**Kick-off memo: tube cutting robot cell**

Pipework fabricators still mark out and cut large steel tube by hand. They want a robot cell that cuts holes, saddles and bevelled ends. We plan twelve a year.

**Work**
- Round steel tubes, 219 to 254 mm outside, wall about 6 mm, 6.1 m long, straight to EN 10219. While held, a tube may warm by 50 K or cool by 20 K.
- Cuts to within 150 mm of either end, placed within 1 mm. Moves along the tube from one cut to the next run at 1 m/s or more.
- After one parting cut, both lengths stay held.
- Short pieces, up to 800 mm, are held by one end at any tilt from level to upright.
- A fork truck loads the tube whole, from the front.

**Robot**
- 50 kg at a tool flange to ISO 9409-1-100-6-M8.
- We must be able to repair every axis from our own drawings and catalogue parts.

**Site**
- With its doors shut the cell fits a bay of 10.5 × 3 m, under 3.4 m. It weighs at most 10 t without the tube.
- The concrete floor may be uneven by 10 mm.
- It connects to 400 V three-phase, the customer's 105 A plasma source with its 14 mm lead, and a 250 mm spiral extraction duct. Control cabinet, plasma source and extractor stand outside.

**People**
- Nothing moves or cuts while a door is open. A stop is in reach inside and outside.
- Bystanders can watch without being dazzled.

**Money and means**
- The selling price is about €300,000, which leaves €180,000 to build one.
- We have a general machine shop with fabrication, painting and assembly. Regular suppliers cover moulding, founding, forging, sheet metal, gears, heat treatment, plastics and electronics.

## Design

## What the tube asks of the cell

The heaviest tube, 254 × 6.3, weighs π × 0.2477 × 0.0063 × 6.1 × 7,850 = 235 kg. At 50 K it grows 6,100 × 12×10⁻⁶ × 50 = 3.7 mm. EN 10219 lets it bow by about 12 mm.

## Reaching six metres inside a 10.5 m bay

**1. The tube turns in place and the arm travels.** Feeding the tube past a fixed torch needs 2 × 6.1 = 12.2 m of floor. A fixed arm at mid-length, 1,170 mm behind the tube, would have to reach √(2,900² + 1,170²) = 3.13 m. A 2,101 mm arm on a track with 4,080 mm of travel covers the length, with little to spare at the tail end.

**2. We build the arm ourselves.** A closed bought robot fails the repair requirement. Our links are castings, the reducers and large motors are catalogue parts, and the three wrist motors are built round catalogue stators and rotors.

**3. A rack drives the carriage.** The motor gives 12 N m × 10 / 0.045 m = 2.7 kN before losses, and is rated at 2.2 kN. Moving 950 kg at 2 m/s² takes 1.9 kN. Tooth play is 2 × 0.06 × 3 = 0.36 mm with the 1 mm shim. Each 0.05 mm of extra shim removes 0.036 mm.

## Holding a hot, bowed tube that may be cut in two

**4. A chuck grips each end from inside.** A chuck that grips from outside must be larger than the 254 mm tube; a 160 mm one fits inside. Grip torque is 24 kN × 0.25 × 0.119 m = 714 N m. A hard stop asks 3.6 kg m² × 30 rad/s² = 108 N m. The tail spindle floats 4 mm back and 2 mm forward, for 55 K of warming or 27 K of cooling. An inductive sensor 5 mm behind the tail disc reads this travel, from 1 to 7 mm of its range of 8; without it, 50 K would misplace a cut at the tail by 3.7 mm.

**5. Two supports carry the tube on sprung rollers.** Fixed rollers would fight a 12 mm bow at every turn. One spring of 895 N, 200 mm below the rocker pivots, holds both rollers up to 1.5 kN; half a tube weighs 1.15 kN. The axles slide in level slots, so the tube's axis stays 745 mm high for every diameter. The bow still swings the tube's middle, so a laser distance sensor beside the torch reads it through one turn before cutting.

**6. The headstock has a second, swivelling axis** for short work. An 800 mm piece asks 31 × 9.81 × 0.585 m = 178 N m, plus the swing arm's own imbalance. The drive gives 3,000 N m.

**7. Tailstock and supports slide by hand** and are clamped to the front rail. They move once per job, so powered slides would spend money for little.

## A stiff bed under ten tonnes

**8. The bed is a welded sandwich:** 10 mm floor, 40 mm hollow sections, 10 mm deck. A solid 60 mm slab would weigh 7.47 × 2.2 × 0.06 × 7,850 = 7.7 t, and the rest is about 5 t. Each of six cross members has four levelling feet and three anchors.

**9. Rails are aligned on site and bedded in 3 mm of resin.** Only the rack's corner is milled in the welded bed. That avoids milling four long lines of rail seats.

## What each arm joint has to turn

These use estimated link masses and 50 kg centred on the flange's face, at full stretch. For A4 the wrist is bent square, and for A6 the load sits 150 mm off the axis.

| Axis | Needs, N m | Rated, N m | Drive |
|---|---|---|---|
| A1 | 570 kg m² × 5 rad/s² = 2,850 | 3,000 | 30 N m motor, gears 28:100, hollow cycloidal 45:1 |
| A2 | 9.81 × 304 kg m = 2,980 | 3,000 | the same, 24 N m |
| A3 | 9.81 × 106 kg m = 1,040 | 1,490 | 12 N m, cycloidal 156:1 |
| A4 | 9.81 × 9.9 kg m = 97 | 265 | 3 N m, gears 36:68, cycloidal 69:1 |
| A5 | 9.81 × 9.9 kg m = 97 | 265 | 3 N m, belt 40:60, strain wave 100:1 |
| A6 | 50 × 9.81 × 0.15 = 74 | 118 | 3 N m, strain wave 80:1 |

**10. A2 has no balancer.** It saves parts and room, but leaves almost no margin at full stretch: 50 kg centred 20 / (50 × 9.81) = 0.04 m ahead of the flange's face uses it up. This stays open.

**11. A4 uses roller main bearings,** rated for 2,000 N m of tilt, where the outstretched load gives about 700.

**12. Eight bushes carry the carriage.** A2's 6 kN m peak puts 6 / 0.58 / 4 = 2.6 kN on a bush when the arm reaches across the track, and 6 × 0.31 / 0.53 = 3.5 kN on the outermost when it reaches along it. In between, the worst takes √(2.6² + 3.5²) + 9.3 / 8 = 5.5 kN, and is rated 11 kN.

## Opening the front without widening the bay

**13. The front doors fold.** The opening is 6,630 mm. Two sliding halves would overhang the ends by 2.3 and 2.0 m. Sprung castors under the leaves follow the ground 16 mm down and 11 mm up.

**14. Walls, roof and doors are tinted polycarbonate.** Each of eight leaves has a guard lock at head and foot. There are six stop stations, two of them inside.

## Leads that bend, twist and carry current

- The energy chain bends at 125 mm, which is 7.8 diameters of its thickest cable.
- Leads crossing A1 lie in a loose loop in the base and rise through its hollow reducer.
- The torch lead runs unbroken to the torch body.
- Each chuck has a brush and a work lead, so cutting current bypasses the bearings.
- The tool's two sensors share a cable in the hose pack. The tail's travel sensor has its own, tied to the work lead.

## Making twelve a year

- **Plate parts:** cut from plate, and most of them welded. Accurate seats are machined after welding.
- **Beams, posts and bars:** sawn from stock sections.
- **Base, column, upper arm:** sand-cast iron. **Arm housing, forearm, wrist:** sand-cast aluminium. Patterns suit this volume; the shapes need draft, core openings and machining stock.
- **Gears:** hobbed, case-hardened and ground.
- **Shafts and rings:** turned.
- **Panes:** sawn, and mostly drilled wide for growth where screws pass through them.
- **Bought:** large motors, reducers, rails, bushes, rack, chucks, chain, torch, sensors, hose pack, locks and hinges.

## Assembly and service

1. Weld the bed, mill the rack's corner, drill, paint; level and anchor it on site.
2. Align and bed the rails; fit the rack with its chosen shim.
3. Push on the carriage with its brake lifted; fit stops and buffers.
4. Weld the headstock's housing aside, bolt it to its plinth and fit its drives there.
5. Slide on supports and tailstock.
6. Build the arm on a stand, drawing the harness through; fit tool and hose pack; then set it on the carriage's dowels.
7. Raise posts and panes; hang the doors.
8. Master the turning axes in their gauge holes and the track with a gauge block; measure the stopping distances and set the safe limits by them; test the stop circuit.

The track motor comes out through a hatch in the carriage. Doors lift off their hinges.

## Check against the brief

| Target | Verdict |
|---|---|
| Tubes 219–254 mm | Met: rollers need 118–148 mm from the centre line, slots give 114–156; the jaws grip bores of 200–245 |
| +50 K, −20 K | Met if the tailstock is clamped with its travel sensor at 5 mm, within 4 − 3.7 = 0.3: +55, −27 |
| Cuts to 150 mm from the ends, bevels | To be tested. At the tail end a square cut from above needs 2,101 mm of reach and has 2,142, with A5 at its limit. Bevels there have yet to be worked out; if one is out of reach, the track must start further left |
| Cuts within 1 mm | To be tested: warming shifts the tail end by 3.7 mm, and the bow shifts the middle by up to 12 mm as the tube turns. The controller corrects each cut by the travel sensor, which errs by 0.2 mm, and the distance sensor, which errs by 0.5 mm. The parting cut comes last, as the tail disc then no longer follows the headstock's piece. With 0.36 mm of rack play that makes √((0.2 + 0.36)² + 0.5²) = 0.75 mm, and leaves only 0.25 mm for the arm's own error. That error must be calculated; if it is larger, a thicker shim has to take up rack play |
| 1 m/s | Met: 1.2 |
| Both parted lengths held | Met if the operator sets a support close to each side of the cut; an end too short for one stays in its chuck alone. A forgotten support could drop a long piece, so before a parting cut the arm passes the distance sensor along the tube, 200 mm behind its axis: from 400 mm above the rollers it sees each support, while the deck, at 995 mm, is out of its range of 600. The controller parts the tube only if each long piece has a support close to the cut |
| Short work, level to upright | Met, tilting upward: the piece takes 178 of 3,000 N m, which leaves 2,800 for the swing arm's imbalance |
| Fork truck loading | To be tested: the tube enters above the headstock, shifts about 0.1 m left, then comes down between the chucks with only 40 mm to spare in length. If that is too tight, the tube rails, and the deck under them, must be longer at the tail |
| 50 kg, ISO flange | Flange met. Load to be tested: holding it at full stretch takes 2,980 of A2's 3,000 N m, by estimate. A load centred more than 0.04 m ahead of the flange's face is too much, so A2 needs a balancer or a larger drive before release |
| Repairable axes | Met: all nine consist of parts we draw and of catalogue parts |
| 10.5 × 3 × 3.4 m | Met: 9.14 × 2.57 × 3.02 over duct collar, stop stations and raised feet |
| 10 t | Met by estimate: 7.5 t specified, about 8.5 t summed by assembly; to be weighed |
| Floor uneven by 10 mm | Met: feet lift 15 |
| Supply, plasma lead, duct | Supply and duct met: 13.5 kVA draws 19.5 A at 400 V, on 32 A fuses, and the collar fits a 250 mm duct. Lead open: its way suits 14 mm, but the customer must confirm that it stands the chain's bend and A1's twist, or fit one that does |
| Locked doors, stops | Fitted; circuit to be tested |
| Glare | To be tested; panes that dazzle need a darker tint |
| €180,000 | Not costed; parts and hours must be priced before release. Hand slides, hand doors, resin bedding and stock sections serve it |

**Weak spots that stay open:**
- The hose pack holds A4 to A6 to half their ranges. A cut that asks for more needs a longer hose loop.
- Dross falls on the bare deck and must be swept. It needs a tray, which isn't in the model yet.

**One I don't accept unguarded:** The arm's axes have no mechanical stops; the controller alone keeps it off the glazing, and people watch behind it. The safety controller therefore has a safety-rated limit on the positions and speeds of arm and track, which brakes them early enough to stop short of every pane. The stopping distance is still to be measured, and no cell is released before that.

design.py (build123d, millimetres) builds the pieces and their assembly, and ends with product, the parts list, where each made piece names the folder of its shop programs. Its other words: bodies: what moves as one, the first standing still; joins: how the copies of a body hold; joints: a tree, each at 0 in the pose drawn; stops: copies that meet at the end of a range; couples: gears, screws, belts and cables; springs: their two ends; cables: drawn only; order: each copy with the way it comes from, and how far; show: about six seconds of the product at work; yearly: how many are made in a year; spec: the ratings, loads, sizes and flows of such a product; drives: what moves each axis; tools: tool points with their payload. Part 1 of 8:

FILE: design.py
"""Tube cutting robot cell: a six-axis arm on a track, a two-axis headstock, tailstock and supports on rails, in a glazed enclosure."""
import contextlib
import functools
import math
from bisect import bisect
from collections import namedtuple
from itertools import accumulate

from build123d import *


# ---- Enclosure
CELL_L, CELL_W, CELL_H = 9000, 2400, 3000
FLOOR_T = 10
POST_W, POST_D, POST_WALL = 200, 40, 3
DOOR_POST_X = (-3575, 3255)
ROOF_Z, PANEL_T, PANELS, PANEL_GAP, PANEL_LAP = 2955, 10, 7, 8, 40
BAR, BAR_WALL, HEADER_H, COVER_STRIP_T, COVER_STRIP_SCREWS = 40, 4, 100, 4, 6  # slim bars in the panes' tint carry each seam and edge of the glazing
STRIP_HOLE = 7  # M6 coarse to ISO 273, as a strip's screws stand up to 2.4 m apart
TAPE_T, TAPE_W, POST_TAPE_W = 3, 14, 30  # each pane lies on elastic tape, and grows 1.6 at each end in 20 K
PANE_HOLE, PANE_EDGE, PANE_SCREWS, PANE_PITCH, STILE_PITCH = 9.5, 18, 5, 650, 550  # M6 screws in wide holes hold panes to posts, and stiles to leaves
DOOR_H, FOLD_H, DOOR_T = 2950, 2900, 12
END_LEAF, RIGHT_LEAF = 1140, 1250
STILE_W, STILE_D, STILE_WALL = 200, 20, 3
END_DOOR_AJAR = (17, 9)  # front and back leaf, from square to the end
LEFT_FOLD, RIGHT_FOLD = (166, 160), (172, 164, 180, 180)  # at the post, and between the leaves; the right door's last two lie flat on its second
END_DOOR_SPAN, DOOR_SPAN, FOLD_SPAN = (-17, 90), (0, 174), (-17, 180)
HINGE_R, HINGE_H, HINGE_LEAF, HINGE_T, HINGE_PIN, HINGE_GAP = 8, 120, 45, 4, (10, 40), 3
HINGE_PITCH, HINGE_SCREW_X, HINGE_SCREW_Z = 1200, 28, 36
LEFT_LEAF = (DOOR_POST_X[1] - DOOR_POST_X[0] - POST_W - 2 * HINGE_GAP - len(RIGHT_FOLD) * (RIGHT_LEAF + 2 * HINGE_GAP)) / len(LEFT_FOLD) - 2 * HINGE_GAP  # the shut doors meet
BACKING, LEAF_HOLE = (120, 36, 8), 12  # a leaf is clamped between hinge and backing plate, and can grow in its wide holes
STOP_BOX, STOP_BOX_X, STOP_LEAD_X, STOP_LEAD_D = 72, 58, 34, 10  # stop stations
SWITCH, SWITCH_Y, ACTUATOR_L, ACTUATOR_EDGE, LOCK_STAND_SIZE = (122, 40, 44), 120, 100, 280, (170, 60)  # a guard lock at the head and at the foot of every leaf
DOOR_SHOE, SHOE_TOE, SHOE_RELIEF, CASTOR_REACH = (60, 30), 28, 15, 52  # a castor carries each folding stile; its shoe passes over the floor plate and under the next leaves
CASTOR_BALL, CASTOR_CUP, CASTOR_RIM, CASTOR_LIP, CASTOR_OUT = 30, (45, 23), (55, 2.8), 3.6, 13.8
LEG, LEG_FALL, LEG_WINDOW_W, LEG_WINDOW_X, LEG_WINDOW_Y, SPRING_SEAT = (250, 100, 12), 16, 14, 45, (-28, 0, 28), (24, 13, 12)  # the castor's leg slides in its stile
LEG_EAR, LEG_EAR_X = (30, STILE_W - 2 * STILE_WALL - 2), (45, 190)  # two pairs of ears guide it on the stile's narrow walls, below the hinge's rivet nuts
Coil = namedtuple("Coil", "wire outer active_coils free_length fitted_length")
LEG_SPRING = Coil(2.2, 13, 50, 198, 145)  # 200 N as fitted, 140 with the castor 16 down and 243 with it 11 up
LEG_SPRINGS = {"Left": (2, 1), "Right": (3, 3, 3, 2)}  # in each stile, for its share of the door: 440 and 280 N on the left; 630 N, and 400 at the last, on the right
DUCT_D, DUCT_Z, DUCT_L, DUCT_FLANGE, DUCT_PCD = 250, 2550, 60, (320, 2), 290  # collar for a spiral duct to EN 1506
RIVET_NUT_HOLE, RIVET_NUT_HEAD, RIVET_NUT_L, RIVET_NUT_THREAD, RIVET_NUT_NECK = 9, (10, 0.6), 14.5, 6.5, 7.2  # M6, sunk flush
ENTRY_X, ENTRY_PITCH, ENTRY_Z, ENTRY_GLANDS = 3430, 58, 150, (25, 25, 25, 40, 40, 25)  # torch, two work leads, two power leads and signals pass the back wall

# ---- Bed
DECK_L, DECK_W, DECK_T, DECK_Z, DECK_PLATES = 7470, 2200, 10, 60, 6
BEAM_W, BEAM_H, BEAM_WALL = 80, 40, 4
CROSS_X, LEVELLING_INSET = 450, 65  # a cross member under each deck plate, clear of plinth and buffers, has a levelling foot beside each rail's beam
LEVELLING_PAD, LEVELLING_STUD, FLOOR_PLAY = (60, 9), 40, 4  # the feet reach the ground through the floor plate, and lift the bed by up to 15
ANCHOR_INSET, ANCHOR_SEAT = 120, (36, 22)  # an M16 anchor, its nut sunk in the bar, draws each foot down on the ground
DECK_WINDOW_W, DECK_LID_PLAY = 40, 1  # feet and anchors are set from above, under flush lids
LEFT_EDGE_L, EDGE_BEAM_R = 2000, 6  # the chain's trough lies on the floor plate; beyond its ends two beams form the deck's back edge
SEAT_W, SEAT_H, SEAT_WALL, SEAT_R = 150, 50, 8, 10
TUBE_RAIL_Y, TRACK_RAIL_Y = (-935, 0), (355, 935)
TUBE_RAIL_X, TUBE_RAIL_L, TUBE_SEAT_L, TUBE_RAIL_SCREWS = -3720, 6100, 3600, 12
TRACK_X, TRACK_L, TRACK_SCREWS = -2070, 5000, 10
RAIL_D, RAIL_H, RAIL_W, RAIL_FOOT, RAIL_PITCH, RAIL_FIRST, RAIL_HOLES = 50, 50, 90, 11, 500, 250, 72
BUSH_L, BUSH_W, BUSH_BODY, BUSH_TOP, BUSH_LOW, BUSH_FLANGE, BUSH_HOLES = 80, 122, 80, 40, 22, 14, (54, 100)
TRACK_BUSH_L, BUSH_PLAY, TRACK_BUSH_PLAY = 100, 0.06, 0.03  # the track's bushes are set to no play when fitted
RAIL_STOP_D, RAIL_STOP_T = 70, 12
RAIL_BED = 3  # each rail is aligned by laser on wedges, and bedded in poured resin
FACED = 2  # depth of the seats that are milled in plate after welding
RIM_Y, RIM_ANCHOR, END_LEVELLER_X = (-1135, 1172), 80, (35, 485)  # M16 levellers round the floor's rim, each beside its anchor, clear of trough, mullions and locks
DOWEL_D, DOWEL_SLOT = 12, (16, 22)  # a weldment sits on two pins, by a reamed hole and a slot that looks toward it
BUFFER_D, BUFFER_L, BUFFER_STROKE, BUFFER_STUD, BUFFER_Z = 125, 190, 100, 18, 260
BUFFER_FOOT, BUFFER_FOOT_HOLES, BUFFER_PLATE_T = (240, 150), (130, 100), 20
CHAIN_W, CHAIN_H, CHAIN_CHEEK, CHAIN_L, CHAIN_END, CHAIN_SCREW_X, CHAIN_PIVOT = 119, 37, 8, 2610, (60, 5), (20, 45), 320  # energy chain
TROUGH_L, TROUGH_W, TROUGH_H, TROUGH_T = 2200, 128, 40, 3
RACK_MODULE, RACK_W, RACK_H, TRACK_PINION_TEETH, TRACK_PINION_W = 3, 29, 29, 30, 30
RACK_TEETH, RACK_SECTIONS = {"Rack": 108, "Short rack": 54}, ["Rack"] * 4 + ["Short rack"]  # they run 25 or more past the pinion with either buffer shut
RACK_SCREW_TEETH, RACK_HOLE_Z, RACK_HOLE_D, RACK_SINK, RACK_PIN, RACK_PIN_X = 13.5, 9, 10, (15, 9), (8, 40), 34.4  # the sections' holes, as sold
RACK_SEAT_WALL, RACK_SEAT_R, RACK_LEDGE, RACK_SHIM_T = 10, 12, 25, 1  # the rack lies in a milled corner, on a shim that is picked to set the backlash
SEAT_Z = DECK_Z + SEAT_H
RAIL_Z = SEAT_Z + RAIL_BED + RAIL_H
SLIDE_Z = RAIL_Z + BUSH_TOP

# ---- Carriage of the arm
CARRIAGE_X, CARRIAGE, CARRIAGE_Z, CARRIAGE_T, CARRIAGE_SKIRT_Z, SKIRT_T = 55, 1000, 325, 25, 135, 8
CARRIAGE_Y = sum(TRACK_RAIL_Y) / 2
CARRIAGE_BUSH_X, BEARER_L, BEARER_H, BEARER_WALL, BEARER_R = (-310, -190, 190, 310), 760, 100, 12, 18
RAIL_NOTCH_W, RAIL_NOTCH_Z = 80, 203
DRIVE_X, DRIVE_PLATE_Y, DRIVE_PLATE_W, DRIVE_PLATE_T = -380, 472, 200, 15
HATCH, HATCH_Y, HATCH_COVER, HATCH_HOLES = (136, 350), 30, (156, 400), (110, 376)  # the track's motor comes out here
CABLE_HOLE_X, CABLE_HOLE_Y, CABLE_HOLE_D = (-165, -235), 960, 44  # the arm's cables rise out of the back bearer
TRAILING = {"A1": 16, "A2": 16, "torch": 14, "wrist": 13, "track resolver": 7, "A3": 12, "data": 10, "track": 12}  # the cables in the chain
BERTHS, SEPARATOR = (["A1"], ["A2"], ["torch"], ["wrist", "track resolver"], ["A3", "data"], ["track"]), 2  # between separators, the second on a shelf; with 10% of play they take 101 of 103
ARM_Y, FOOT_T, FOOT_R, FOOT_EAR, FOOT_EAR_R, FOOT_PAD = 660, 27, 262, (262, 212), 34, (600, 534)

# ---- Tube, supports and tailstock
TUBE_D, TUBE_WALL, TUBE_L, TUBE_X, TUBE_Y, TUBE_Z = 250, 6.2, 6100, -3485, -510, 745
SUPPORT_X, SUPPORT_W, SUPPORT_T, SUPPORT_STRIP_T = (-445, 510), 110, 10, 6
SUPPORT_FRONT, SUPPORT_BACK, SUPPORT_LOW, SUPPORT_END_Z, SUPPORT_TOP, SUPPORT_TOP_Z = -505, 630, 135, 240, 190, 600
SUPPORT_STRIP_L, SHOE_T, SHOE_LAND = (345, 435), 12, 8
ROLLER_D, ROLLER_W, ROLLER_Y, ROLLER_DISH_D, ROLLER_DISH = 220, 86, 145, 180, 22
ROLLER_Z = TUBE_Z - math.sqrt(((TUBE_D + ROLLER_D) / 2) ** 2 - ROLLER_Y ** 2)
ROLLER_SLOT, ROLLER_YIELD = (114, 156), (13, 10)  # the axles are set in slots, for tubes of 219 to 254; room for them to give, outward and down
ROCKER_PIVOT, ROCKER_T, ROCKER_GAP, ROCKER_SWING, ROCKER_TAIL, ROCKER_STOP = (30, 400), 10, 1, 5, 200, (35, -110)  # each roller stands on a sprung rocker
ROCKER_OUTLINE = [(-26, 24), (-26, -30), (30, -240), (75, -240), (75, -40), (156, 135), (156, 190), (58, 190)]
ROCKER_HUB_D, ROCKER_BUSH, ROCKER_PIN_L, ROCKER_STOP_L, ROCKER_LUG, ROCKER_SEAT = 36, (16, 22, 20), 120, 24, (70, 76, 15), 5
ROCKER_SPRING = Coil(7, 56, 14, 220, 160)  # 895 N as fitted
RAIL_CLAMP_Y, RAIL_CLAMP_Z, RAIL_CLAMP_T, RAIL_CLAMP_SLIT, RAIL_CLAMP_NECK, RAIL_CLAMP_EYE = (-38, 66), (-18, 70), 20, 5, 6, 10
RAIL_CLAMP_SCREWS, RAIL_CLAMP_DRAW_Z, LEVER_HUB, LEVER_L, LEVER_STUD = [(52, 0), (52, 55)], 38, (18, 40), 80, 60
CHUCK_D, CHUCK_H, CHUCK_BORE, CHUCK_GRIP, CHUCK_SINK, CHUCK_SQUARE, CHUCK_KEY_D = 160, 65, 42, 54, 10, 10, 16  # DIN 6350 chucks inside the tube's ends
JAW_L, JAW_W, JAW_H, JAW_FOOT, JAW_LEAD = 75, 20, 40, 20, 6
DISC_T, TAIL_DISC_D, FACEPLATE_D, DISC_HUB_D, DISC_PCD = 25, 420, 510, 200, 180
TAIL_X, TAIL_L, TAIL_W, TAIL_T, TAIL_SKIRT_Z, TAIL_SKIRT_T = -3460, 460, 1110, 20, 140, 8
TAIL_BUSH_X, TAIL_BEARER_L = (-3500, -3280), 310
TAIL_FOOT_X, TAIL_FOOT, TAIL_FOOT_HOLES = -3585, (200, 460, 60), (150, 410)
TAIL_CHEEK_X, TAIL_BODY, TAIL_CHEEK_T, TAIL_CHEEK_W, TAIL_CHEEK_TOP, TAIL_INSET = -3660, 110, 12, (360, 190), 135, 10
CARTRIDGE_D, CARTRIDGE_L, CARTRIDGE_BORE, CARTRIDGE_FLANGE, CARTRIDGE_PCD = 100, 124, 55, (140, 12), 120
SPINDLE_FLOAT, SPINDLE_BORE, SPINDLE_COLLAR = (2, 4), 20, (50, 7)  # the spindle floats forward and back: the tube may cool by 27 K or warm by 55
WORK_LEAD_D, LEAD_CLIP, LEAD_CLIP_REACH = 14, (15, 2), 17  # a clip on the slide's back edge keeps its work lead out of the carriage's way
TRAVEL_SENSOR, TRAVEL_AT, TRAVEL_HOLES, TRAVEL_SINK, TRAVEL_BLOCK_T = (42, 20, 15), (102, -112), 30, 5, 20  # it stands 5 behind the tail disc, between the largest tube's rim and the disc's outer holes, and reads 0 to 8
TAIL_Z = SLIDE_Z + SEAT_H + TAIL_T

# ---- Headstock
PLINTH_X, PLINTH_L, PLINTH_Y, PLINTH_W, PLINTH_Z, PLINTH_T = 2390, 1000, -940, 1010, 310, 20
HEAD_X, HEAD_SEAT_Y, HEAD_W, HEAD_TOP_Z, HEAD_BACK_Y, HEAD_FRONT_T, HEAD_SIDE_T = 2800, -115, 630, 975, 115, 40, 12
HEAD_BASE, HEAD_BASE_Y, HEAD_BASE_HOLES = (720, 335, 25), -42.5, (676, 180)
SWIVEL_DISC_D, SWIVEL_DISC_T, SWIVEL_MOTOR_ANGLE = 670, 30, 40
SWING_X, SWING_W, SWING_L, SWING_ROOT, SWING_NOSE, SWING_ROOT_T = 2722, 195, 450, 610, 390, 20
SWING_CHEEK_T, SWING_STRIP_T, SWING_COVER_T, SWING_SCREWS = (30, 12), 8, 4, (60, 340)
SWING_BEVEL, SWING_BEVEL_ANGLE, SWING_ROOT_W = 160, 18, 144  # on the motor's side the arm narrows toward the disc
SWING_CAP_D, SWING_CAP_Y, SWING_LUG, SWING_LUG_Z, HEAD_EAR = 42, -25, (36, 24, 12), 50, (70, 25)
SWIVEL_FIXINGS, DISC_FIXING_PCD, DISC_FIXINGS = (340, 210), 360, 8  # holes for fixtures
BRUSH_R, BRUSH_FOOT, TAIL_BRUSH_REACH = 145, 8, 24
JUNCTION_X, JUNCTION, JUNCTION_GLAND_H, EARTH_X = 3230, (260, 160, 110), 18, 3010  # box and leads stand clear of the carriage with its right buffer shut
JUNCTION_ROWS = [(105, 55, 35, 29, ["swivel", "tube", "track", "A3", "wrist", "A2", "A1"]),  # a gland for each cable: first x, y, pitch and size of a row
                 (108, 20, 30, 20, ["swivel resolver", "tube resolver", "track resolver", "data"]), (108, -8, 24, 20, [f"stop {k}" for k in range(10)]),
                 (108, -48, 44, 20, ["earth", "travel"]), (20, -48, 0, 29, ["signals"]), (-39, -48, 58, 45, ["power 1", "power 2"])]

# ---- Arm: links, pose and ranges
SHOULDER_Z, SHOULDER_X, UPPER_ARM, ELBOW_OFFSET, FOREARM, WRIST = 575, 175, 890, 50, 1035, 185
POSE = {"A1": -16, "A2": -91.5, "A3": 114, "A4": 0, "A5": 67.5, "A6": 0}
RANGE = {"A1": (-185, 185), "A2": (-175, 60), "A3": (-120, 165), "A4": (-180, 180), "A5": (-125, 125), "A6": (-350, 350)}
# Mastering: a two-pin gauge enters a joint's gauge holes at A2 = -90, A3 = 90, and 0 on the others; the track is set by a gauge block on its left rail stop.
STOCK, DRAFT, MILL_R, PILOT = 4, 2, 10, 3  # machining stock, draft and milled corners of the castings; depth of the recesses that centre a reducer's output
RIDGE, RIDGE_DRAFT = 5.5, 1.2  # stock on the parting, and draft, of a machined face that stands along the pull

# ---- Arm: castings and covers
BASE_R, BASE_TOP_R, BASE_SKIRT, BASE_WALL, BASE_ROOF = 252, 172, 35, 14, 25
BASE_BOLT, BASE_SCALLOP_R = (217, 40), 30
BASE_BOX_X, BASE_BOX_W, BASE_BOX_Z, BASE_WINDOW_X, BASE_WINDOW = -387, 264, 120, -298, (122, 210)
BASE_PLATE, BASE_PLATE_HOLES, PLUG_Y, TORCH_LEAD_Y, BASE_EARTH = (156, 250, 6), (140, 222), (-75, 45), -18, (-32, -42)
Plug = namedtuple("Plug", "length window holes entries gland")
POWER_PLUG, DATA_PLUG = Plug(120, (112, 35), (130, 32), 4, 27), Plug(60, (52, 35), (70, 32), 1, 24)  # bulkhead housings 24B and 6B to EN 175301-801, on four M4
PLUG_W, PLUG_H, PLUG_FLANGE, PLUG_GLAND_PITCH, PLUG_GLAND_H = 43, 100, (10, 4.5), 30, 24
BOARD, BOARD_HOLES, BOARD_STANDOFF = (84, 106, 1.6), (74, 96), 30
BUS_SOCKET, SENSOR_SOCKET, RESOLVER_SOCKETS = (-28, -46), (22, -46), [(22, 32.5 - 13 * k) for k in range(6)]  # on the board
STOP_SEGMENT_R, STOP_SEGMENT_T, STOP_SEGMENT_ANGLE, STOP_SCREW_R, STOP_LUG = (144, 196), 8, 90, 158, (24, 44)
A1_SEAT_Z, A2_SEAT_Y, A2_MOTOR_ANGLE = 240, -40, 155
COLUMN_R, COLUMN_SHOULDER_Z, DRUM_R, LOBE_R, COLUMN_LUG, COLUMN_LUG_Z, COLUMN_LUG_HOLES = 196, 318, 170, 96, (190, 450, 44), 280, (130, 408)
OIL_PLUG_R, OIL_PLUG_ANGLES = 112, (100, 170, 250)
A1_FILLER, A1_DRAIN_ANGLE, A1_DRAIN_Z, COLUMN_CLAMP, COLUMN_EARTH = (-55, -112, 373.5), 225, 284, (-20, -68, 373), (25, -105, 371.5)
MOTOR_PAD, MOTOR_PAD_H, COLUMN_TOP_R = 166, 3, 150
COLUMN_LAND, COLUMN_RELIEF_R, COLUMN_SUMP, COLUMN_SUMP_AT = 36, 168, (105, 66), (138, 31, 384)
COLUMN_NECK = [(300, 30, 170, -34, 90, 3.5, 0), (400, 55, 225, -34, 90, 3.5, 0), (470, 70, 275, -33, 88, 4, 0), (540, 80, 305, -32, 86, 4, 0)]
UPPER_WALL, HUB_R, HUB_CROWN_R, HUB_Y, HUB_WEB, HUB_MOUTH = 11, (158, 122), (138, 108), (172, 272), (35, 25), (232, 168)  # at A2, and at A3
UPPER_ROWS = [(x, y0, y1, -w, w, 3.5, 0) for x, w, y0, y1 in [(60, 126, -160, -100), (150, 122, -188, -104), (240, 112, -240, -120), (330, 103, -270, -138),
                                                             (470, 95, -282, -152), (660, 96, -280, -166), (780, 98, -264, -172), (850, 98, -256, -174)]]
UPPER_LUG_X, UPPER_LUG_Y, UPPER_LUG_D, UPPER_CLAMP_X, UPPER_CLAMP_Y, UPPER_CLAMP_BOSS = 215, 56, 76, (330, 515, 700), 292, 44
HARNESS_D, HARNESS_CLAMP_H = 42, 76  # conduit of 36 bore
A3_SEAT_Y, HOUSING_WALL, HOUSING_FRONT_X, HOUSING_FRONT_T, HOUSING_SIDE_Y, HOUSING_TOP_Z = -120, 9, 225, 18, 224, 150
HOUSING_ROWS = [(-170, -60, 182, -58, 80, 4, 0), (-140, -86, 204, -88, 108, 4.2, 0), (-90, -104, 218, -112, 128, 4.5, 0), (40, -108, 218, -124, 138, 4.5, 0),
                (110, -106, 184, -116, 142, 4, 0), (170, -100, 134, -100, 144, 3.6, 0), (HOUSING_FRONT_X + 10, -96, 116, -88, 145, 3.5, 0)]
HOUSING_BACK_X, HOUSING_SEAT_D, LIFTING_Y, HARNESS_INLET, HARNESS_INLET_D, GROMMET_L = -160, 256, 48, (150, -104, 60), 50, 20
HOUSING_SCOOP, HOUSING_SCOOP_R = (200, 215), 96  # a hollow in its left shoulder, with a crisp edge
LOAD_BOSS_D, HOUSING_BOSSES, FOREARM_BOSS = 28, [(-95, 100, 138), (-45, 135, 142)], (710, 35, 76)  # threads for supplementary loads
A4_SEAT_X, A4_MOTOR_ANGLE, A4_CASE_LOBE_R, A4_CASE_POCKET, SHIM_T, SHIM_TIP, SHIM_TIP_R = 310, -60, 64, 50, 3, (25, -270), 5
ADAPTER_T, ADAPTER_SPIGOT, FOREARM_FLANGE_T, FOREARM_WALL, FOREARM_NOSE, FOREARM_SCREW_ANGLES = 14, 110, 12, 7, 60, (-18, 18)
FOREARM_ROWS = [(360, -66, 66, -66, 66, 3.5, 0), (520, -65, 65, -65, 65, 3.5, 0), (660, -62, 68, -62, 62, 3.5, 0), (715, -66, 92, -66, 66, 3.5, 0),
                (765, -82, 120, -82, 82, 3.5, 0), (810, -86, 126, -86, 86, 3.5, 0), (905, -86, 126, -86, 86, 3.5, 0)]
A5_SEAT_Y, A5_MOTOR_Y, A5_MOTOR_ANGLE, FORK_R, FORK_CABLE_X, FORK_CABLE_D = 95, 118, -45, (70, 92), 880, 16
BELT_COVER_R, BELT_POCKET_R, BELT_COVER_H, BELT_COVER_ROOF, BELT_COVER_ROUND, BELT_COVER_SCREW_X = (62, 74), (44, 58), 51, 4, 12, (865, 965)
WRIST_R, WRIST_NOSE_R, WRIST_WALL, WRIST_SIDE_Y, WRIST_WEB, WRIST_MOUTH, A6_MOTOR_X, A6_MOTOR_WEB = 90, 74, 9, -76, 12, 110, 68, 13
COVER_T, HUB_COVER, ELBOW_COVER, WRIST_COVER = 3, (268, 250), (202, 185), (142, 126)  # diameter and screw circle
GUIDE_D, GUIDE_BORE, GUIDE_L, SLEEVE_D, SLEEVE_WALL, SLEEVE_L = 60, 52, 210, 44, 2, 115  # cable ways through the joints
BUNDLE = {"A1": (-8, 8), "A2": (8, 8), "trunk": (9, -7.5), "torch": (-9, -7.5),  # the leads that cross A1, as they lie in their clamps
          "signal": (0, -15.5), "A1 resolver": (-16.5, 0), "A2 resolver": (0, 16.5), "earth": (17, 0)}
BUNDLE_LOOP = [(-186, 95, 56), (-294, 93, 203), (-336, 183, 60), (-297, 134, 149)]  # their loose loop in the base: side, radius and angle of each bend
BUNDLE_RING, BUNDLE_BAND, BUNDLE_BOSS, BUNDLE_EARS = (40.5, 48), 20, (13, 8), (70, 10)  # a clamp holds them at each end of the length that twists
BUNDLE_BASE_ANGLE, BUNDLE_BASE_R, BUNDLE_BASE_Z, BUNDLE_ROLL, BUNDLE_COLUMN_Z = 135, 162, 55, 45, 392
BASE_STUD, COLUMN_STUD, COLUMN_STUD_SUNK = 30, 45, 18  # each clamp stands on an M8 stud, clear of the cast skin
A4_PIN, A4_PIN_ANGLES, A4_FILLER_ANGLE, A4_PLUG_Z, ROLL_SEAL, ROLL_SLEEVE_BORE = (6, 24, 10), (75, 255), 135, 25, (60, 7), 36  # dowels, oil plugs and lip seal of the A4 gear case
GAUGE_D, SWIVEL_GAUGE, TUBE_GAUGE = 6, (190, 195), (0, -170)  # reamed holes, one on each side of a joint, by which it is mastered

# ---- Tool and hose pack
FLANGE_D, FLANGE_T, FLANGE_PCD, FLANGE_PILOT, FLANGE_PIN = 125, 15, 100, (63, 6), 8  # ISO 9409-1-100-6-M8
TOOL_PLATE_T, TOOL_PLATE_R, CLAMP_AT, CLAMP, CLAMP_HOLES = 10, 72, (28, 134), (130, 90, 92), 100
CLAMP_BLOCK_H, CLAMP_SPINDLE = 70, (16, 26, 92)
SENSOR_D, SENSOR_L, TORCH_BODY_L, TORCH_CONE, TORCH_NUT, TORCH_D, TORCH_TIP, TORCH_BEND = 114, 50, 50, 60, (40, 44), 20, (80, 400), 26
SENSOR_SPIGOT, SENSOR_PCD, SENSOR_INLET, TORCH_INLET = (40, 3), 64, (10, 66, 32), (26, 70, 30)  # the torch's seat; diameter, reach and height of each lead's inlet
TORCH_THREAD, TORCH_SPIGOT, TORCH_COLLAR, TORCH_KEY = (32, 14), 30, (29, 4), (5, 3, 10)  # the neck is keyed in its socket, under a union nut
DISTANCE_SENSOR, DISTANCE_HOLES, DISTANCE_AT, DISTANCE_EAR = (46, 20, 34), 60, (-82, 0), (94, 80)  # it looks past the torch from an ear of the tool plate, and reads 100 to 600
DRESS_T, DRESS_X, DRESS_Y, DRESS_BOSS_X, DRESS_BOSS_Y = 10, (-180, 305), (-135, 78), (-70, 190), (-70, 55)
RETURN_BOX, RETURN_AT, STRAP_X, STRAP_W, STRAP_T, STRAP_Y, STRAP_FOOT, STRAP_ACCESS_D = (450, 90, 87), (65, -8), (-110, 145), 46, 3, -132, 42, 13
HOSE_D, HOSE_Z, HOLDER_AT, HOLDER_D, PROTECTOR = 44, 208, (-120, 262), 104, (58, 34)
PROTECTOR_AT = [((470, 0, 156), (1, 0, 0.04)), ((735, 4, 180), (1, 0, 0)), ((1000, 20, 128), (1, 0.06, -0.55))]

# ---- Drives
Servo = namedtuple("Servo", "square length flange pilot pcd screw shaft reach key")
BIG_SERVO = Servo(155, 255, 14, 130, 165, 10, 32, 58, (10, 8))  # IEC flange FF165, key DIN 6885
LONG_SERVO = BIG_SERVO._replace(length=315)
SMALL_SERVO = Servo(126, 215, 12, 110, 130, 8, 24, 50, (8, 7))  # IEC flange FF130, key DIN 6885
SPIGOT, SHOULDER, SOCKET_H = 3.5, 6.5, 28  # a servomotor's pilot, the shoulder of its shaft, and its sockets
Cycloid = namedtuple("Cycloid", "od flange pcd screw body depth face carrier out_pcd out_screw")
MAIN = Cycloid(340, 28, 310, 12, 280, 80, 45, 250, 200, 12)
ELBOW_GEAR = Cycloid(245, 22, 222, 8, 200, 90, 40, 170, 140, 12)
TUBE_GEAR = ELBOW_GEAR._replace(depth=SWING_W, out_screw=10)
MAIN_RATIO, GEARHEAD_RATIO, TRACK_RATIO, REDUCER_SCREWS = 45, 156, 10, 12
MAIN_BORE, MAIN_INPUT_D, MAIN_INPUT_Z, MAIN_INPUT_PCD = 70, 120, -90, 98
MAIN_MODULE, MAIN_TEETH, WHEEL_W, WHEEL_WEB, WHEEL_PILOT, PINION_W, PINION_HUB = 2.5, (28, 100), 30, 12, 5, 33, (50, 14)
GEAR_WALL_Z, MOTOR_FACE_Z, GEAR_ROOM_R, SEAL = -122, -137, 68, (80, 8)
MAIN_CENTRES = MAIN_MODULE * sum(MAIN_TEETH) / 2
PLANETARY_L, PLANETARY_PILOT, PLANETARY_PCD = 85, 90, 110
Wave = namedtuple("Wave", "od flange pcd screw body depth face input_z bore shaft carrier out_pcd input input_pcd ratio")
WAVE_40 = Wave(175, 14, 158, 6, 140, 40, 30, -48, 46, 55, 118, 88, 64, 55, 100)
WAVE_32 = Wave(147, 11, 132, 5, 115, 32.5, 25, -39.5, 36, 44, 97, 78, 54, 45, 80)
ROLL_GEAR = WAVE_40._replace(screw=8, out_pcd=86, ratio=69)  # hollow cycloidal unit of the same outside, with roller main bearings
A4_MODULE, A4_TEETH, A4_GEAR_W = 1.5, (36, 68), 16
A4_CENTRES = A4_MODULE * sum(A4_TEETH) / 2
BELT_PITCH, BELT_W, BELT_TEETH, PULLEY_TEETH, BELT_CENTRES, BELT_Y, PULLEY_W = 5, 15, 140, (40, 60), 224.4, 153.5, 20  # HTD 5M
BELT_LAND, BELT_BACK, BELT_TOOTH, GROOVE = 0.57, 1.17, [(0.58, 1.94), (1.07, 1.6), (1.44, 0.97), (1.7, 0)], (3.4, 2.16, 0.48)  # tooth and groove of HTD 5M
BELT_TAKE_UP = 0.8  # the motor slides so far each way under its screws, which lie clear of the belt
BACKLASH = 0.06  # in modules
MOTOR_D, MOTOR_FLANGE, MOTOR_PCD, MOTOR_L, MOTOR_SHIELD_T, MOTOR_SHIELD_PCD = 84, (106, 10), 95, 60, 12, 77
STATOR_D, STATOR_BORE, STACK_Z, WINDING, ROTOR_BORE, AIR_GAP = 70, 51, (-50, -10), 5, 40, 0.5
STACK_SHOULDER_D, POTTING, LEAD_SLEEVE = 67, 2, (5, 6.4, 20)  # both end windings are potted, and their leads sleeved
MOTOR_SHAFT_D, MOTOR_SHOULDER_Z, MOTOR_SHAFT_Z, MOTOR_KEY, MOTOR_KEY_Z, FRONT_BEARING_Z, BEARING_FLOAT = 14, 17.5, 45, (5, 5, 20), 32, -3, 0.4
BRAKE_D, BRAKE_L, BRAKE_PCD, BRAKE_BORE, BRAKE_KEY, BRAKE_KEY_Z, BRAKE_DISC = 68, 30, 56, 12, (4, 4, 16), -84, (48, 5)
RESOLVER_D, RESOLVER_L, RESOLVER_BORE, RESOLVER_ROTOR_D, RESOLVER_CUP, RESOLVER_CUP_T = 37, 16, 10, 20, 44, 4
MOTOR_NOSE, MOTOR_SEAL, MOTOR_LEAD_R, MOTOR_LEAD_D, MOTOR_PLUG, MOTOR_PLUG_FOOT, MOTOR_PLUG_HOLES = (36, 15), (26, 7), 37, 6.5, (18, 22), 2.5, (27, 25)
BEARING_6002, BEARING_6205, BEARING_6206, BEARING_6208 = (15, 32, 9), (25, 52, 15), (30, 62, 16), (40, 80, 18)
WAVE_WASHER_D, WAVE_WASHER_T, WAVE_WASHER_H = (26.4, 31.6), 0.4, 1.6  # 3 high when free: 50 N on a wrist motor's floating bearing
GLAND_SIZES, GLAND_THREAD = {25: (29, 27, 17, 3.5), 40: (45, 37, 28, 5)}, 15  # EN 62444: flats, height, bore and locknut
WASHER_M5, WASHER_M16, WASHER_M20, LARGE_WASHER = (5.3, 10, 1), (17, 30, 3), (21, 37, 3), (6.4, 18, 1.6)
NUT_M8 = (8, 13, 6.8)  # ISO 4032
OIL_PLUG_D, OIL_PLUG_PITCH, OIL_PLUG_L = 12, 1.5, 10  # DIN 906: its taper of 1 in 16 binds in the port
TERMINAL_W, TERMINAL_T, TERMINAL_TUBE, TERMINAL_BARREL = 11, 2, (6.8, 4.8), (11.5, 20.5)

# ---- Screws: pitch, clearance hole, head diameter and key, to ISO 4762. They are locked with compound; those that pass polycarbonate have a nylon patch.
METRIC = {3: (0.5, 3.4, 5.5, 2.5), 4: (0.7, 4.5, 7, 3), 5: (0.8, 5.5, 8.5, 4), 6: (1, 6.6, 10, 5), 8: (1.25, 9, 13, 6),
          10: (1.5, 11, 16, 8), 12: (1.75, 13.5, 18, 10), 16: (2, 17.5, 24, 14), 20: (2.5, 22, 30, 17)}
PLAY, SEAT_PLAY, PIN_PLAY = 0.04, 0.1, 0.03  # on the diameter of a pilot, of a large milled seat, and of the hole that slips over a dowel
KEY_FIT = 0.02  # by which a P9 keyway is narrower than its key
EDGE_BREAK = 0.3  # on the cut edges that a hand meets: floor, deck, plinth, slides, supports and chuck discs, and the ends of posts and stiles


# ======== Features that the pieces share

UP = (Align.CENTER, Align.CENTER, Align.MIN)
WAYS = {"+Z": Plane.XY, "-Z": Plane((0, 0, 0), (1, 0, 0), (0, 0, -1)), "+X": Plane.YZ, "-X": Plane((0, 0, 0), (0, -1, 0), (-1, 0, 0)),
        "-Y": Plane.XZ, "+Y": Plane((0, 0, 0), (-1, 0, 0), (0, 1, 0))}
FLIP = Rot(180, 0, 0)
Drilling = namedtuple("Drilling", "place d depth tap tap_depth")
Reaming = namedtuple("Reaming", Drilling._fields)
Porting = namedtuple("Porting", Drilling._fields)
Seat = namedtuple("Seat", "place d depth lead")
Slot = namedtuple("Slot", "place d length depth")
Facing = namedtuple("Facing", "place d")
Pad = namedtuple("Pad", "place length width")
Turning = namedtuple("Turning", "outside inside")


def sin(degrees):
    return math.sin(math.radians(degrees))


def cos(degrees):
    return math.cos(math.radians(degrees))


def tan(degrees):
    return math.tan(math.radians(degrees))


def spot(x=0, y=0, z=0, way="+Z"):
    """A place whose z axis points the given way, out of the metal."""
    return Pos(x, y, z) * WAYS[way].location


def lift(z):
    return Pos(0, 0, z)


def turn(degrees):
    return Rot(0, 0, degrees)


def point(place, *xyz):
    return [round(v, 3) for v in (place * Pos(*xyz)).position]


def heading(place, way=(0, 0, 1)):
    return [round(v, 6) + 0.0 for v in ((place * Pos(*way)).position - place.position).normalized()]


def ring(place, pcd, count, first=0):
    return [place * turn(first + 360 * k / count) * Pos(pcd / 2, 0, 0) for k in range(count)]


def corners(place, length, width):
    return [place * Pos(x * length / 2, y * width / 2, 0) for x in (-1, 1) for y in (-1, 1)]


def pair(place, length):
    return [place * Pos(x * length / 2, 0, 0) for x in (-1, 1)]


def at(frame, places, z=0):
    return [frame * place * lift(z) for place in places]


def tapped(places, m, depth):
    """Blind threads, drilled three pitches deeper."""
    pitch = METRIC[m][0]
    return [Drilling(place, round(m - pitch + 0.01, 1), depth + 3 * pitch, m, depth) for place in places]


def tapped_through(places, m, wall):
    return tapped(places, m, wall + 2 * METRIC[m][0])


def ported(places, wall):
    """Fine threads through a wall, for oil plugs."""
    return [Porting(place, OIL_PLUG_D - OIL_PLUG_PITCH, wall + 5 * OIL_PLUG_PITCH, OIL_PLUG_D, wall + 2 * OIL_PLUG_PITCH) for place in places]


def drilled(places, d, depth):
    return [Drilling(place, d, depth, 0, 0) for place in places]


def reamed(places, d, depth):
    return [Reaming(place, d, depth, 0, 0) for place in places]


def located(pins, t):
    """Under a weldment's plate: the hole for the first pin, and the slot for the second."""
    return reamed([pins[0] * FLIP], DOWEL_D + PIN_PLAY, t + 1), [Slot(pins[1] * FLIP, DOWEL_D + PIN_PLAY, DOWEL_SLOT[0], min(DOWEL_SLOT[1], t))]


def gauged(*places):
    return reamed(places, GAUGE_D, GAUGE_D)


def radial(angle, r, z):
    """A place on a cylinder about z, which looks outward."""
    return turn(angle) * spot(r, 0, z, "+X")


def cleared(places, m, wall):
    return drilled(places, METRIC[m][1], wall + 1)


def revolved(points, place=Location()):
    face = Face(Wire.make_polygon([(r, 0, z) for r, z in points]))
    return Solid.revolve(face, 360, Axis.Z).moved(place)


def drill(holes):
    """Drilled and tapped holes, each with its drill's point."""
    tools = []
    for place, d, depth, tap, tap_depth in holes:
        mouth = [(tap / 2, 1), (tap / 2, -tap_depth), (d / 2, -tap_depth)] if tap else [(d / 2, 1)]
        tools.append(revolved([(0, 1), *mouth, (d / 2, -depth), (0, -depth - 0.3 * d)], place))
    if tools:
        add(tools, mode=Mode.SUBTRACT)


def machine(cuts):
    """Faces, slots and seats; a seat has a lead-in at its mouth."""
    for cut in cuts:
        if isinstance(cut, Pad):
            extrude(oblong(cut.length, cut.width, MILL_R).moved(cut.place), amount=4 * STOCK, dir=heading(cut.place), mode=Mode.SUBTRACT)
            continue
        if isinstance(cut, Slot):
            extrude(slotted(cut.length, cut.d).moved(cut.place), amount=cut.depth, dir=heading(cut.place, (0, 0, -1)), mode=Mode.SUBTRACT)
            continue
        r = cut.d / 2
        if isinstance(cut, Facing):
            points = [(0, 0), (r, 0), (r, 4 * STOCK), (0, 4 * STOCK)]
        else:
            mouth = [(r, -cut.lead), (r + cut.lead, 0), (r + cut.lead, 0.2)] if cut.lead else [(r, 0.2)]
            points = [(0, -cut.depth), (r, -cut.depth), *mouth, (0, 0.2)]
        add(revolved(points, cut.place), mode=Mode.SUBTRACT)


def rod(d, low, high, place=Location(), mode=Mode.ADD):
    with Locations(place * lift(low)):
        Cylinder(d / 2, high - low, align=UP, mode=mode)


def bore(d, low, high, place=Location()):
    rod(d, low, high, place, Mode.SUBTRACT)


def bores(d, low, high, places):
    with Locations(*[place * lift(low) for place in places]):
        Cylinder(d / 2, high - low, align=UP, mode=Mode.SUBTRACT)


def block(xs, ys, zs, mode=Mode.ADD):
    with Locations((sum(xs) / 2, sum(ys) / 2, sum(zs) / 2)):
        Box(abs(xs[1] - xs[0]), abs(ys[1] - ys[0]), abs(zs[1] - zs[0]), mode=mode)


def outline(points, plane=Plane.XY):
    return plane * Face(Wire.make_polygon(points if sum(a[0] * b[1] - b[0] * a[1] for a, b in zip(points, [*points[1:], points[0]])) > 0 else points[::-1]))


def two_circles(r0, r1, centres, place=Location()):
    """Two circles, the first at the origin and the second along x, joined by their tangents."""
    s = (r0 - r1) / centres
    c = math.sqrt(1 - s * s)
    a, b = (r0 * s, r0 * c), (centres + r1 * s, r1 * c)
    edges = [Edge.make_three_point_arc(a, (-r0, 0), (a[0], -a[1])), Edge.make_line((a[0], -a[1]), (b[0], -b[1])),
             Edge.make_three_point_arc((b[0], -b[1]), (centres + r1, 0), b), Edge.make_line(b, a)]
    return Face(Wire(edges)).moved(place)


def rounded_section(points, radii):
    """A half section (r, z) with the corners of the given numbers rounded."""
    face = Face(Wire.make_polygon([(r, 0, z) for r, z in points]))
    for k, radius in radii.items():
        face = face.fillet_2d(radius, [face.vertices().sort_by_distance((points[k][0], 0, points[k][1]))[0]])
    return face


def drum(points, radii, place=Location()):
    return Solid.revolve(rounded_section(points, radii), 360, Axis.Z).moved(place)


def port(place, d, inward, outward=45):
    """A cored opening, which narrows outward and runs on into its print."""
    r = d / 2
    tip = r - (inward + outward) * tan(DRAFT)
    return revolved([(0, -inward), (r, -inward), (tip, outward), (0, outward + tip * tan(4 * DRAFT))], place)


def boss(place, d, inward):
    """A boss along the pull, with draft."""
    return revolved([(0, -inward), (d / 2 + inward * tan(DRAFT), -inward), (d / 2, 0), (0, 0)], place)


def ridged(low, high, reach):
    """A slab between two faces that stand along the pull, which is y: each falls away from its ridge on the parting."""
    fall = reach * tan(RIDGE_DRAFT)
    gable = outline([(-reach, low + fall), (0, low), (reach, low + fall), (reach, high - fall), (0, high), (-reach, high - fall)], Plane.YZ.offset(-CELL_W))
    return Solid.extrude(gable, (2 * CELL_W, 0, 0))


def pad(face, place, inward, reach):
    """A boss across the pull, with its stock."""
    return (Solid.extrude(face.moved(lift(-inward - reach)), (0, 0, inward + 2 * reach)) & ridged(-inward, RIDGE, reach + 1)).solid().moved(place)


def disc(d):
    return Face(Wire.make_circle(d / 2))


def oblong(length, width, r):
    face = outline([(x * length / 2, y * width / 2) for x, y in ((-1, -1), (1, -1), (1, 1), (-1, 1))])
    return face.fillet_2d(r, face.vertices())


def slotted(length, width):
    return two_circles(width / 2, width / 2, length - width, Pos((width - length) / 2, 0, 0))


def hexagon(flats, z=0):
    return outline([polar(flats / 2 / cos(30), k * math.pi / 3) for k in range(6)], Plane.XY.offset(z))


def stack(faces, place=Location()):
    """A solid through outlines at their heights."""
    return Solid.make_loft([face.moved(lift(z)).outer_wire() for z, face in faces], ruled=True).moved(place)


def tapered(length, width, r, height, place=Location(), slope=DRAFT):
    less = height * tan(slope)
    return stack([(0, oblong(length, width, r)), (height, oblong(length - 2 * less, width - 2 * less, r - less))], place)


def casting(shell, cores, cuts, holes):
    with BuildPart() as piece:
        add(shell)
        add(cores, mode=Mode.SUBTRACT)
        machine(cuts)
        drill(holes)
    return piece.part


def turning(start, outside, inside=(), edge=0.5):
    """A turned section from steps of (diameter, z where it ends); a pair of diameters is a taper. Outer corners are chamfered."""
    def chain(steps, side):
        points, z = [], start
        for d, end in steps:
            d0, d1 = d if isinstance(d, tuple) else (d, d)
            points += [(d0 / 2, z), (d1 / 2, end)]
            z = end
        out = []
        for k, (r, z) in enumerate(points):
            other = points[k + 1] if k % 2 and k + 1 < len(points) else points[k - 1] if k and not k % 2 else (r - 9 * side, z)
            plain = points[k - 1 if k % 2 else k + 1][0] == r
            if plain and (r - other[0]) * side >= 2 * edge > 0:
                out += [(r, z - edge), (r - side * edge, z)] if k % 2 else [(r - side * edge, z), (r, z + edge)]
            elif not out or out[-1] != (r, z):
                out.append((r, z))
        return out
    return Turning(chain(outside, 1), chain(inside, -1) if inside else [(0, start), (0, outside[-1][1])])


def half_section(shape):
    return Face(Wire.make_polygon([(r, 0, z) for r, z in shape.outside + shape.inside[::-1]]))


def turned(shape, holes=()):
    with BuildPart() as piece:
        revolve(half_section(shape), Axis.Z)
        drill(holes)
    return piece.part

def plate(shape, t, holes=(), windows=(), cuts=()):
    """A plate on z = 0: a rectangle (length, width), a disc (diameter) or a list of corners, with round windows (x, y, diameter)."""
    with BuildPart() as piece:
        with BuildSketch():
            if isinstance(shape, list):
                add(outline(shape))
            elif isinstance(shape, tuple):
                Rectangle(*shape)
            else:
                Circle(shape / 2)
            for x, y, d in windows:
                with Locations((x, y)):
                    Circle(d / 2, mode=Mode.SUBTRACT)
        extrude(amount=t)
        machine(cuts)
        drill(holes)
    return piece.part


def box_tube(length, w, h, wall, r, holes=()):
    """Hollow section along x from 0, w along y and h along z."""
    with BuildPart() as piece:
        with BuildSketch(Plane.YZ):
            RectangleRounded(w, h, r)
            RectangleRounded(w - 2 * wall, h - 2 * wall, r - wall, mode=Mode.SUBTRACT)
        extrude(amount=length)
        drill(holes)
    return piece.part


def coil(spring):
    """A compression spring with closed and ground ends, as the room that it takes."""
    with BuildPart() as piece:
        rod(spring.outer, 0, spring.fitted_length)
        bore(spring.outer - 2 * spring.wire, 0, spring.fitted_length)
    return piece.part


def notched(left, right, low, centres, width, high):
    """The lower edge of a skirt, with a notch over each rail."""
    return [(left, low), *[p for y in centres for p in ((y - width / 2, low), (y - width / 2, high), (y + width / 2, high), (y + width / 2, low))], (right, low)]


def polar(r, radians):
    return r * math.cos(radians), r * math.sin(radians)


def gear_outline(module, teeth, z=0):
    """Involute teeth of 20 degrees with round roots; the first points along x."""
    pitch = module * teeth / 2
    base = pitch * cos(20)
    involute = lambda r: math.sqrt(r * r / base ** 2 - 1) - math.acos(base / r)
    half = lambda r: (math.pi / 2 - BACKLASH) / teeth + involute(pitch) - involute(r)
    low, tip, root = max(pitch - module, base + 0.02), pitch + module, pitch - 1.28 * module
    mid, step, edges = (low + tip) / 2, 2 * math.pi / teeth, []
    for a in (k * step for k in range(teeth)):
        edges += [Edge.make_three_point_arc(*[polar(r, a - half(r)) for r in (low, mid, tip)]),
                  Edge.make_three_point_arc(polar(tip, a - half(tip)), polar(tip, a), polar(tip, a + half(tip))),
                  Edge.make_three_point_arc(*[polar(r, a + half(r)) for r in (tip, mid, low)]),
                  Edge.make_three_point_arc(polar(low, a + half(low)), polar(root, a + step / 2), polar(low, a + step - half(low)))]
    return Face(Wire(edges)).moved(lift(z))


def cut_teeth(module, teeth, low, high):
    blank = Wire.make_circle(module * (teeth + 4) / 2).moved(lift(low))
    extrude(Face(blank, [gear_outline(module, teeth, low).outer_wire()]), amount=high - low, dir=(0, 0, 1), mode=Mode.SUBTRACT)


def keyway_top(d, key):
    return d / 2 + key[1] - math.ceil(0.55 * key[1]) + 0.3


def keyway(d, key, low, high):
    """A hub's keyway to DIN 6885, toward x."""
    block((0, keyway_top(d, key)), (-key[0] / 2, key[0] / 2), (low, high), Mode.SUBTRACT)


def fitted_key(d, key, low, high):
    """The key that a bought shaft comes with."""
    block((0, keyway_top(d, key) - 0.3), (0.01 - key[0] / 2, key[0] / 2 - 0.01), (low, high))


# ======== Lofted bodies: rows of (x, y0, y1, z0, z1, fullness, height of the widest line)

def section(x, y0, y1, z0, z1, n, mid, slope, side):
    """The outline across X at x: y0 to y1 wide at height mid, z0 to z1 high. n: 2 an ellipse, 3 full, 6 nearly square; (above, below) if they differ. Both halves lean in from mid by slope, the draft."""
    y, half, edges = (y0 + y1) / 2, (y1 - y0) / 2, []
    for high, power in zip((z1 - mid, z0 - mid), n if isinstance(n, tuple) else (n, n)):
        if abs(high) < 1e-6:
            edges.append(Edge.make_line((x, y1, mid), (x, y0, mid)))
            continue
        lean = min(slope * abs(high), 0.6 * half)
        turns = [k * math.pi / 400 for k in range(401)]
        rise = [abs(math.sin(t)) ** (2 / power) if 0 < k < 400 else 0 for k, t in enumerate(turns)]
        fine = [Vector(x, y + (half - lean * r) * math.copysign(abs(math.cos(t)) ** (2 / power), math.cos(t)), mid + high * r) for t, r in zip(turns, rise)]
        run = [0, *accumulate((b - a).length for a, b in zip(fine, fine[1:]))]
        spots = [(bisect(run, s := run[-1] * k / 12) - 1, s) for k in range(1, 12)]
        points = [fine[0], *(fine[i] + (fine[i + 1] - fine[i]) * ((s - run[i]) / (run[i + 1] - run[i])) for i, s in spots), fine[-1]]
        ways = [Vector(0, -lean, way * high).normalized() * (run[-1] / 12) for way in (1, -1)]
        edges.append(Edge.make_spline(points, ways, parameters=list(range(13)), scale=False))
    return Wire([edges[side < 0], Edge.make_line((x, y0, mid), (x, y1, mid))] if side else edges)


def rounded(s, depth, how):
    """Rows that close the end s over depth: a "dome", a barrel about "y" or "z" (which narrows at its tip, for draft), or "flat" with an edge of that radius."""
    x, y0, y1, z0, z1, n, mid = s
    y, out = (y0 + y1) / 2, []
    for f in (0.12, 0.2, 0.3, 0.4, 0.5, 0.6, 0.7, 0.8, 0.87, 0.93, 0.97, 0.99, 1):
        fy, fz = {"dome": (f, f), "y": (1, f), "z": (f, 1 - (1 - f) ** 4 * 1.3), "flat": (1, 1)}[how]
        edge = abs(depth) * (1 - f) * (how == "flat")
        out.append((x + depth * (1 - math.sqrt(1 - f * f)), y + (y0 - y) * fy + edge, y + (y1 - y) * fy - edge, mid + (z0 - mid) * fz + edge, mid + (z1 - mid) * fz - edge, n, mid))
    return out


def even(rows):
    """Rows at even steps, on curves that pass through the given ones and never overshoot them: a loft through uneven sections bulges."""
    flat = [(*r[:5], *(r[5] if isinstance(r[5], tuple) else (r[5], r[5])), r[6]) for r in rows]
    steps = [math.hypot(b[0] - a[0], max(abs(v - u) for u, v in zip(a[1:5], b[1:5]))) for a, b in zip(flat, flat[1:])]
    rates = [[(v - u) / h for u, v in zip(a, b)] for a, b, h in zip(flat, flat[1:], steps)]
    slopes = [rates[0], *([2 * p * q / (p + q) if p * q > 0 else 0 for p, q in zip(a, b)] for a, b in zip(rates, rates[1:])), rates[-1]]
    out, count = [], min(max(round(sum(steps) / 15), 20), 40)
    for i in range(count):
        s, k = i * sum(steps) / (count - 1), 0
        while k < len(steps) - 1 and s > steps[k]:
            s, k = s - steps[k], k + 1
        t, h = s / steps[k], steps[k]
        r = [(1 + 2 * t) * (1 - t) ** 2 * a + t * (1 - t) ** 2 * h * p + t * t * (3 - 2 * t) * b + t * t * (t - 1) * h * q for a, b, p, q in zip(flat[k], flat[k + 1], slopes[k], slopes[k + 1])]
        out.append((*r[:5], (r[5], r[6]), r[7]))
    return out


def laid(rows, wall, start, end, past):
    rows = [(*r[:5], r[5] if len(r) > 5 else 2.5, r[6] if len(r) > 6 else (r[3] + r[4]) / 2) for r in rows]
    if wall:
        slope = lambda k, i: (rows[min(k + 1, len(rows) - 1)][i] - rows[max(k - 1, 0)][i]) / (rows[min(k + 1, len(rows) - 1)][0] - rows[max(k - 1, 0)][0])
        rows = [(r[0], *(r[i] + wall * math.hypot(1, slope(k, i)) * (1 if i % 2 else -1) for i in range(1, 5)), *r[5:]) for k, r in enumerate(rows)]
    for way, how in ((1, start), (-1, end)):
        first, rest = (rows[0], rows[1:]) if way > 0 else (rows[-1], rows[-2::-1])
        first = (first[0] + way * (wall if how else -past * bool(wall)), *first[1:])
        rows = ((rounded(first, way * max(how[0] - wall, 1), how[1]) if how else [first]) + rest)[::way]
    return even(rows)


def body(rows, wall=0.0, start=None, end=None, side=0, past=1.0, draft=1.5, at=Plane.XY):
    """A smooth solid along X through rows (x, y0, y1, z0, z1, n, mid); n and mid may be left off; mid = z0 (a flat bottom) is for solid bodies with square or dome ends only.
    start, end: (depth, "dome", "y", "z" or "flat") closes that end inside the first or last x, round or with an edge radius, and the next row lies further in than depth; None cuts it square and leaves it open.
    With wall: the room inside, which runs past an open end. side: 1 or -1 gives only what lies above or below mid; a room then reaches 1 past it, so that a half shell is the one less the other. at: where X, Y and Z lie."""
    rows = [(*r[:6], r[6] - side * bool(wall)) for r in laid(rows, wall, start, end, past)]
    near = [(rows[max(k - 1, 0)], rows[min(k + 1, len(rows) - 1)]) for k in range(len(rows))]
    steep = [min(math.hypot(1, max(abs(b[1] - a[1]), abs(b[2] - a[2])) / (b[0] - a[0])), 4) for a, b in near]
    return Solid.make_loft([at * section(*r, math.tan(math.radians(draft)) * s, side) for r, s in zip(rows, steep)])


# ======== Bed

PLATE_L, DECK_BACK_Y = DECK_L / DECK_PLATES, TRACK_RAIL_Y[1] + SEAT_W / 2
FLOOR_END_L = (CELL_L - DECK_L) / 2
LONG_BEAM = (DECK_L / 2 - BEAM_W, BEAM_W, BEAM_H, BEAM_WALL, 2 * BEAM_WALL)
END_BEAM = (DECK_W, *LONG_BEAM[1:])
BEAM_Y, BEAM_Z = (-(DECK_W - BEAM_W) / 2, *TUBE_RAIL_Y, *TRACK_RAIL_Y, CARRIAGE_Y), FLOOR_T + BEAM_H / 2
EDGE_SECTION = (DECK_W / 2 - DECK_BACK_Y, DECK_Z - FLOOR_T, BEAM_WALL, EDGE_BEAM_R)
LEFT_EDGE_BEAM, RIGHT_EDGE_BEAM = (LEFT_EDGE_L, *EDGE_SECTION), (LONG_BEAM[0] - TRACK_X - TRACK_L, *EDGE_SECTION)
LevellingBar = namedtuple("LevellingBar", "name length feet anchor")
TRACK_BAY, MIDDLE_BAY = CARRIAGE_Y - TRACK_RAIL_Y[0] - BEAM_W, TRACK_RAIL_Y[0] - TUBE_RAIL_Y[1] - BEAM_W
SINGLE_BAR = LevellingBar("Levelling bar", TRACK_BAY, [LEVELLING_INSET], ANCHOR_INSET)
TWIN_BAR = LevellingBar("Twin levelling bar", MIDDLE_BAY, [LEVELLING_INSET, MIDDLE_BAY - LEVELLING_INSET], MIDDLE_BAY / 2)
CROSS_BEAM, SHORT_CROSS_BEAM = [(length, *LONG_BEAM[1:]) for length in (TUBE_RAIL_Y[1] - TUBE_RAIL_Y[0] - BEAM_W - SINGLE_BAR.length, TRACK_BAY)]
DECK_WINDOW, DECK_WINDOW_AT = (MIDDLE_BAY - 2 * LEVELLING_INSET + DECK_WINDOW_W, DECK_WINDOW_W), Pos(MIDDLE_BAY / 2, 0, 0)
SEAT_SECTION = (SEAT_W, SEAT_H, SEAT_WALL, SEAT_R)
TUBE_SEAT, TRACK_SEAT = (TUBE_SEAT_L, *SEAT_SECTION), (TRACK_L, *SEAT_SECTION)
RACK_SEAT = (TRACK_L, SEAT_W, SEAT_H, RACK_SEAT_WALL, RACK_SEAT_R)
RACK_PITCH = math.pi * RACK_MODULE
*RACK_STARTS, RACK_L = accumulate([RACK_TEETH[name] * RACK_PITCH for name in RACK_SECTIONS], initial=0)
RACK_X = CARRIAGE_X + DRIVE_X - 190 * RACK_PITCH  # a gap stands under the pinion
RACK_Y = TRACK_RAIL_Y[0] + SEAT_W / 2 - FACED
LEDGE_L, LEDGE_H = round(RACK_L), SEAT_H - RACK_H - RACK_SHIM_T
TRACK_PINION_Z = SEAT_Z - RACK_MODULE + RACK_MODULE * TRACK_PINION_TEETH / 2


def across_bed(y, side=1):
    """On a plate's cross member: x runs from the side of the long beam at y, toward the back or the front."""
    return Pos(CROSS_X, y + side * BEAM_W / 2, 0) * turn(90 * side)


def rack_places(xs):
    return [spot(x, RACK_W, RACK_HOLE_Z - RACK_H, "+Y") for x in xs]


def rack_screws(name):
    return rack_places((k + 0.5) * RACK_SCREW_TEETH * RACK_PITCH for k in range(round(RACK_TEETH[name] / RACK_SCREW_TEETH)))


def rack_pins(name):
    return rack_places((RACK_PIN_X, RACK_TEETH[name] * RACK_PITCH - RACK_PIN_X))


def along_rack(holes):
    """Those of all sections that have the seat behind them."""
    return [place for name, x in zip(RACK_SECTIONS, RACK_STARTS) for place in at(Pos(x, 0, 0), holes(name)) if RACK_X + place.position.X > TRACK_X]


def rail_screws(count, z):
    return [Pos(RAIL_FIRST + RAIL_PITCH * k, y * RAIL_HOLES / 2, z) for k in range(count) for y in (-1, 1)]


def seat_holes(count, start, length):
    """Under the rail's screws, from so far along it."""
    return tapped_through([place for place in at(Pos(-start, 0, 0), rail_screws(count, SEAT_H / 2)) if 0 < place.position.X < length], 8, SEAT_WALL)


TUBE_SEAT_HOLES, HEAD_SEAT_HOLES = [seat_holes(TUBE_RAIL_SCREWS, start, TUBE_SEAT_L) for start in (0, TUBE_SEAT_L)]
TRACK_SEAT_HOLES = seat_holes(TRACK_SCREWS, 0, TRACK_L)
RACK_ON_SEAT = Pos(RACK_X - TRACK_X, SEAT_W / 2 - FACED, SEAT_H / 2)
RACK_SEAT_HOLES = (tapped_through(rail_screws(TRACK_SCREWS, SEAT_H / 2), 8, RACK_SEAT_WALL) + tapped_through(at(RACK_ON_SEAT, along_rack(rack_screws), -RACK_W), 8, RACK_SEAT_WALL - FACED)
                   + reamed(at(RACK_ON_SEAT, along_rack(rack_pins), -RACK_W), RACK_PIN[0], RACK_SEAT_WALL))
TRACK_SPAN = [end - CARRIAGE_X - side * (CARRIAGE_BUSH_X[-1] + TRACK_BUSH_L / 2 + BUFFER_STROKE) for side, end in ((-1, TRACK_X), (1, TRACK_X + TRACK_L))]
CHAIN_Y, CHAIN_X = TRACK_RAIL_Y[1] + (SEAT_W + TROUGH_W) / 2, CARRIAGE_X + CHAIN_PIVOT + sum(TRACK_SPAN) / 2  # its fixed end lies at mid travel
CHAIN_SCREWS = [Pos(x, 0, 0) for x in CHAIN_SCREW_X]
TROUGH_X = [TRACK_X + TRACK_L - k * TROUGH_L for k in (1, 2)]
TROUGH_SCREWS = at(Pos(CHAIN_X - TROUGH_X[0], 0, 0), CHAIN_SCREWS)
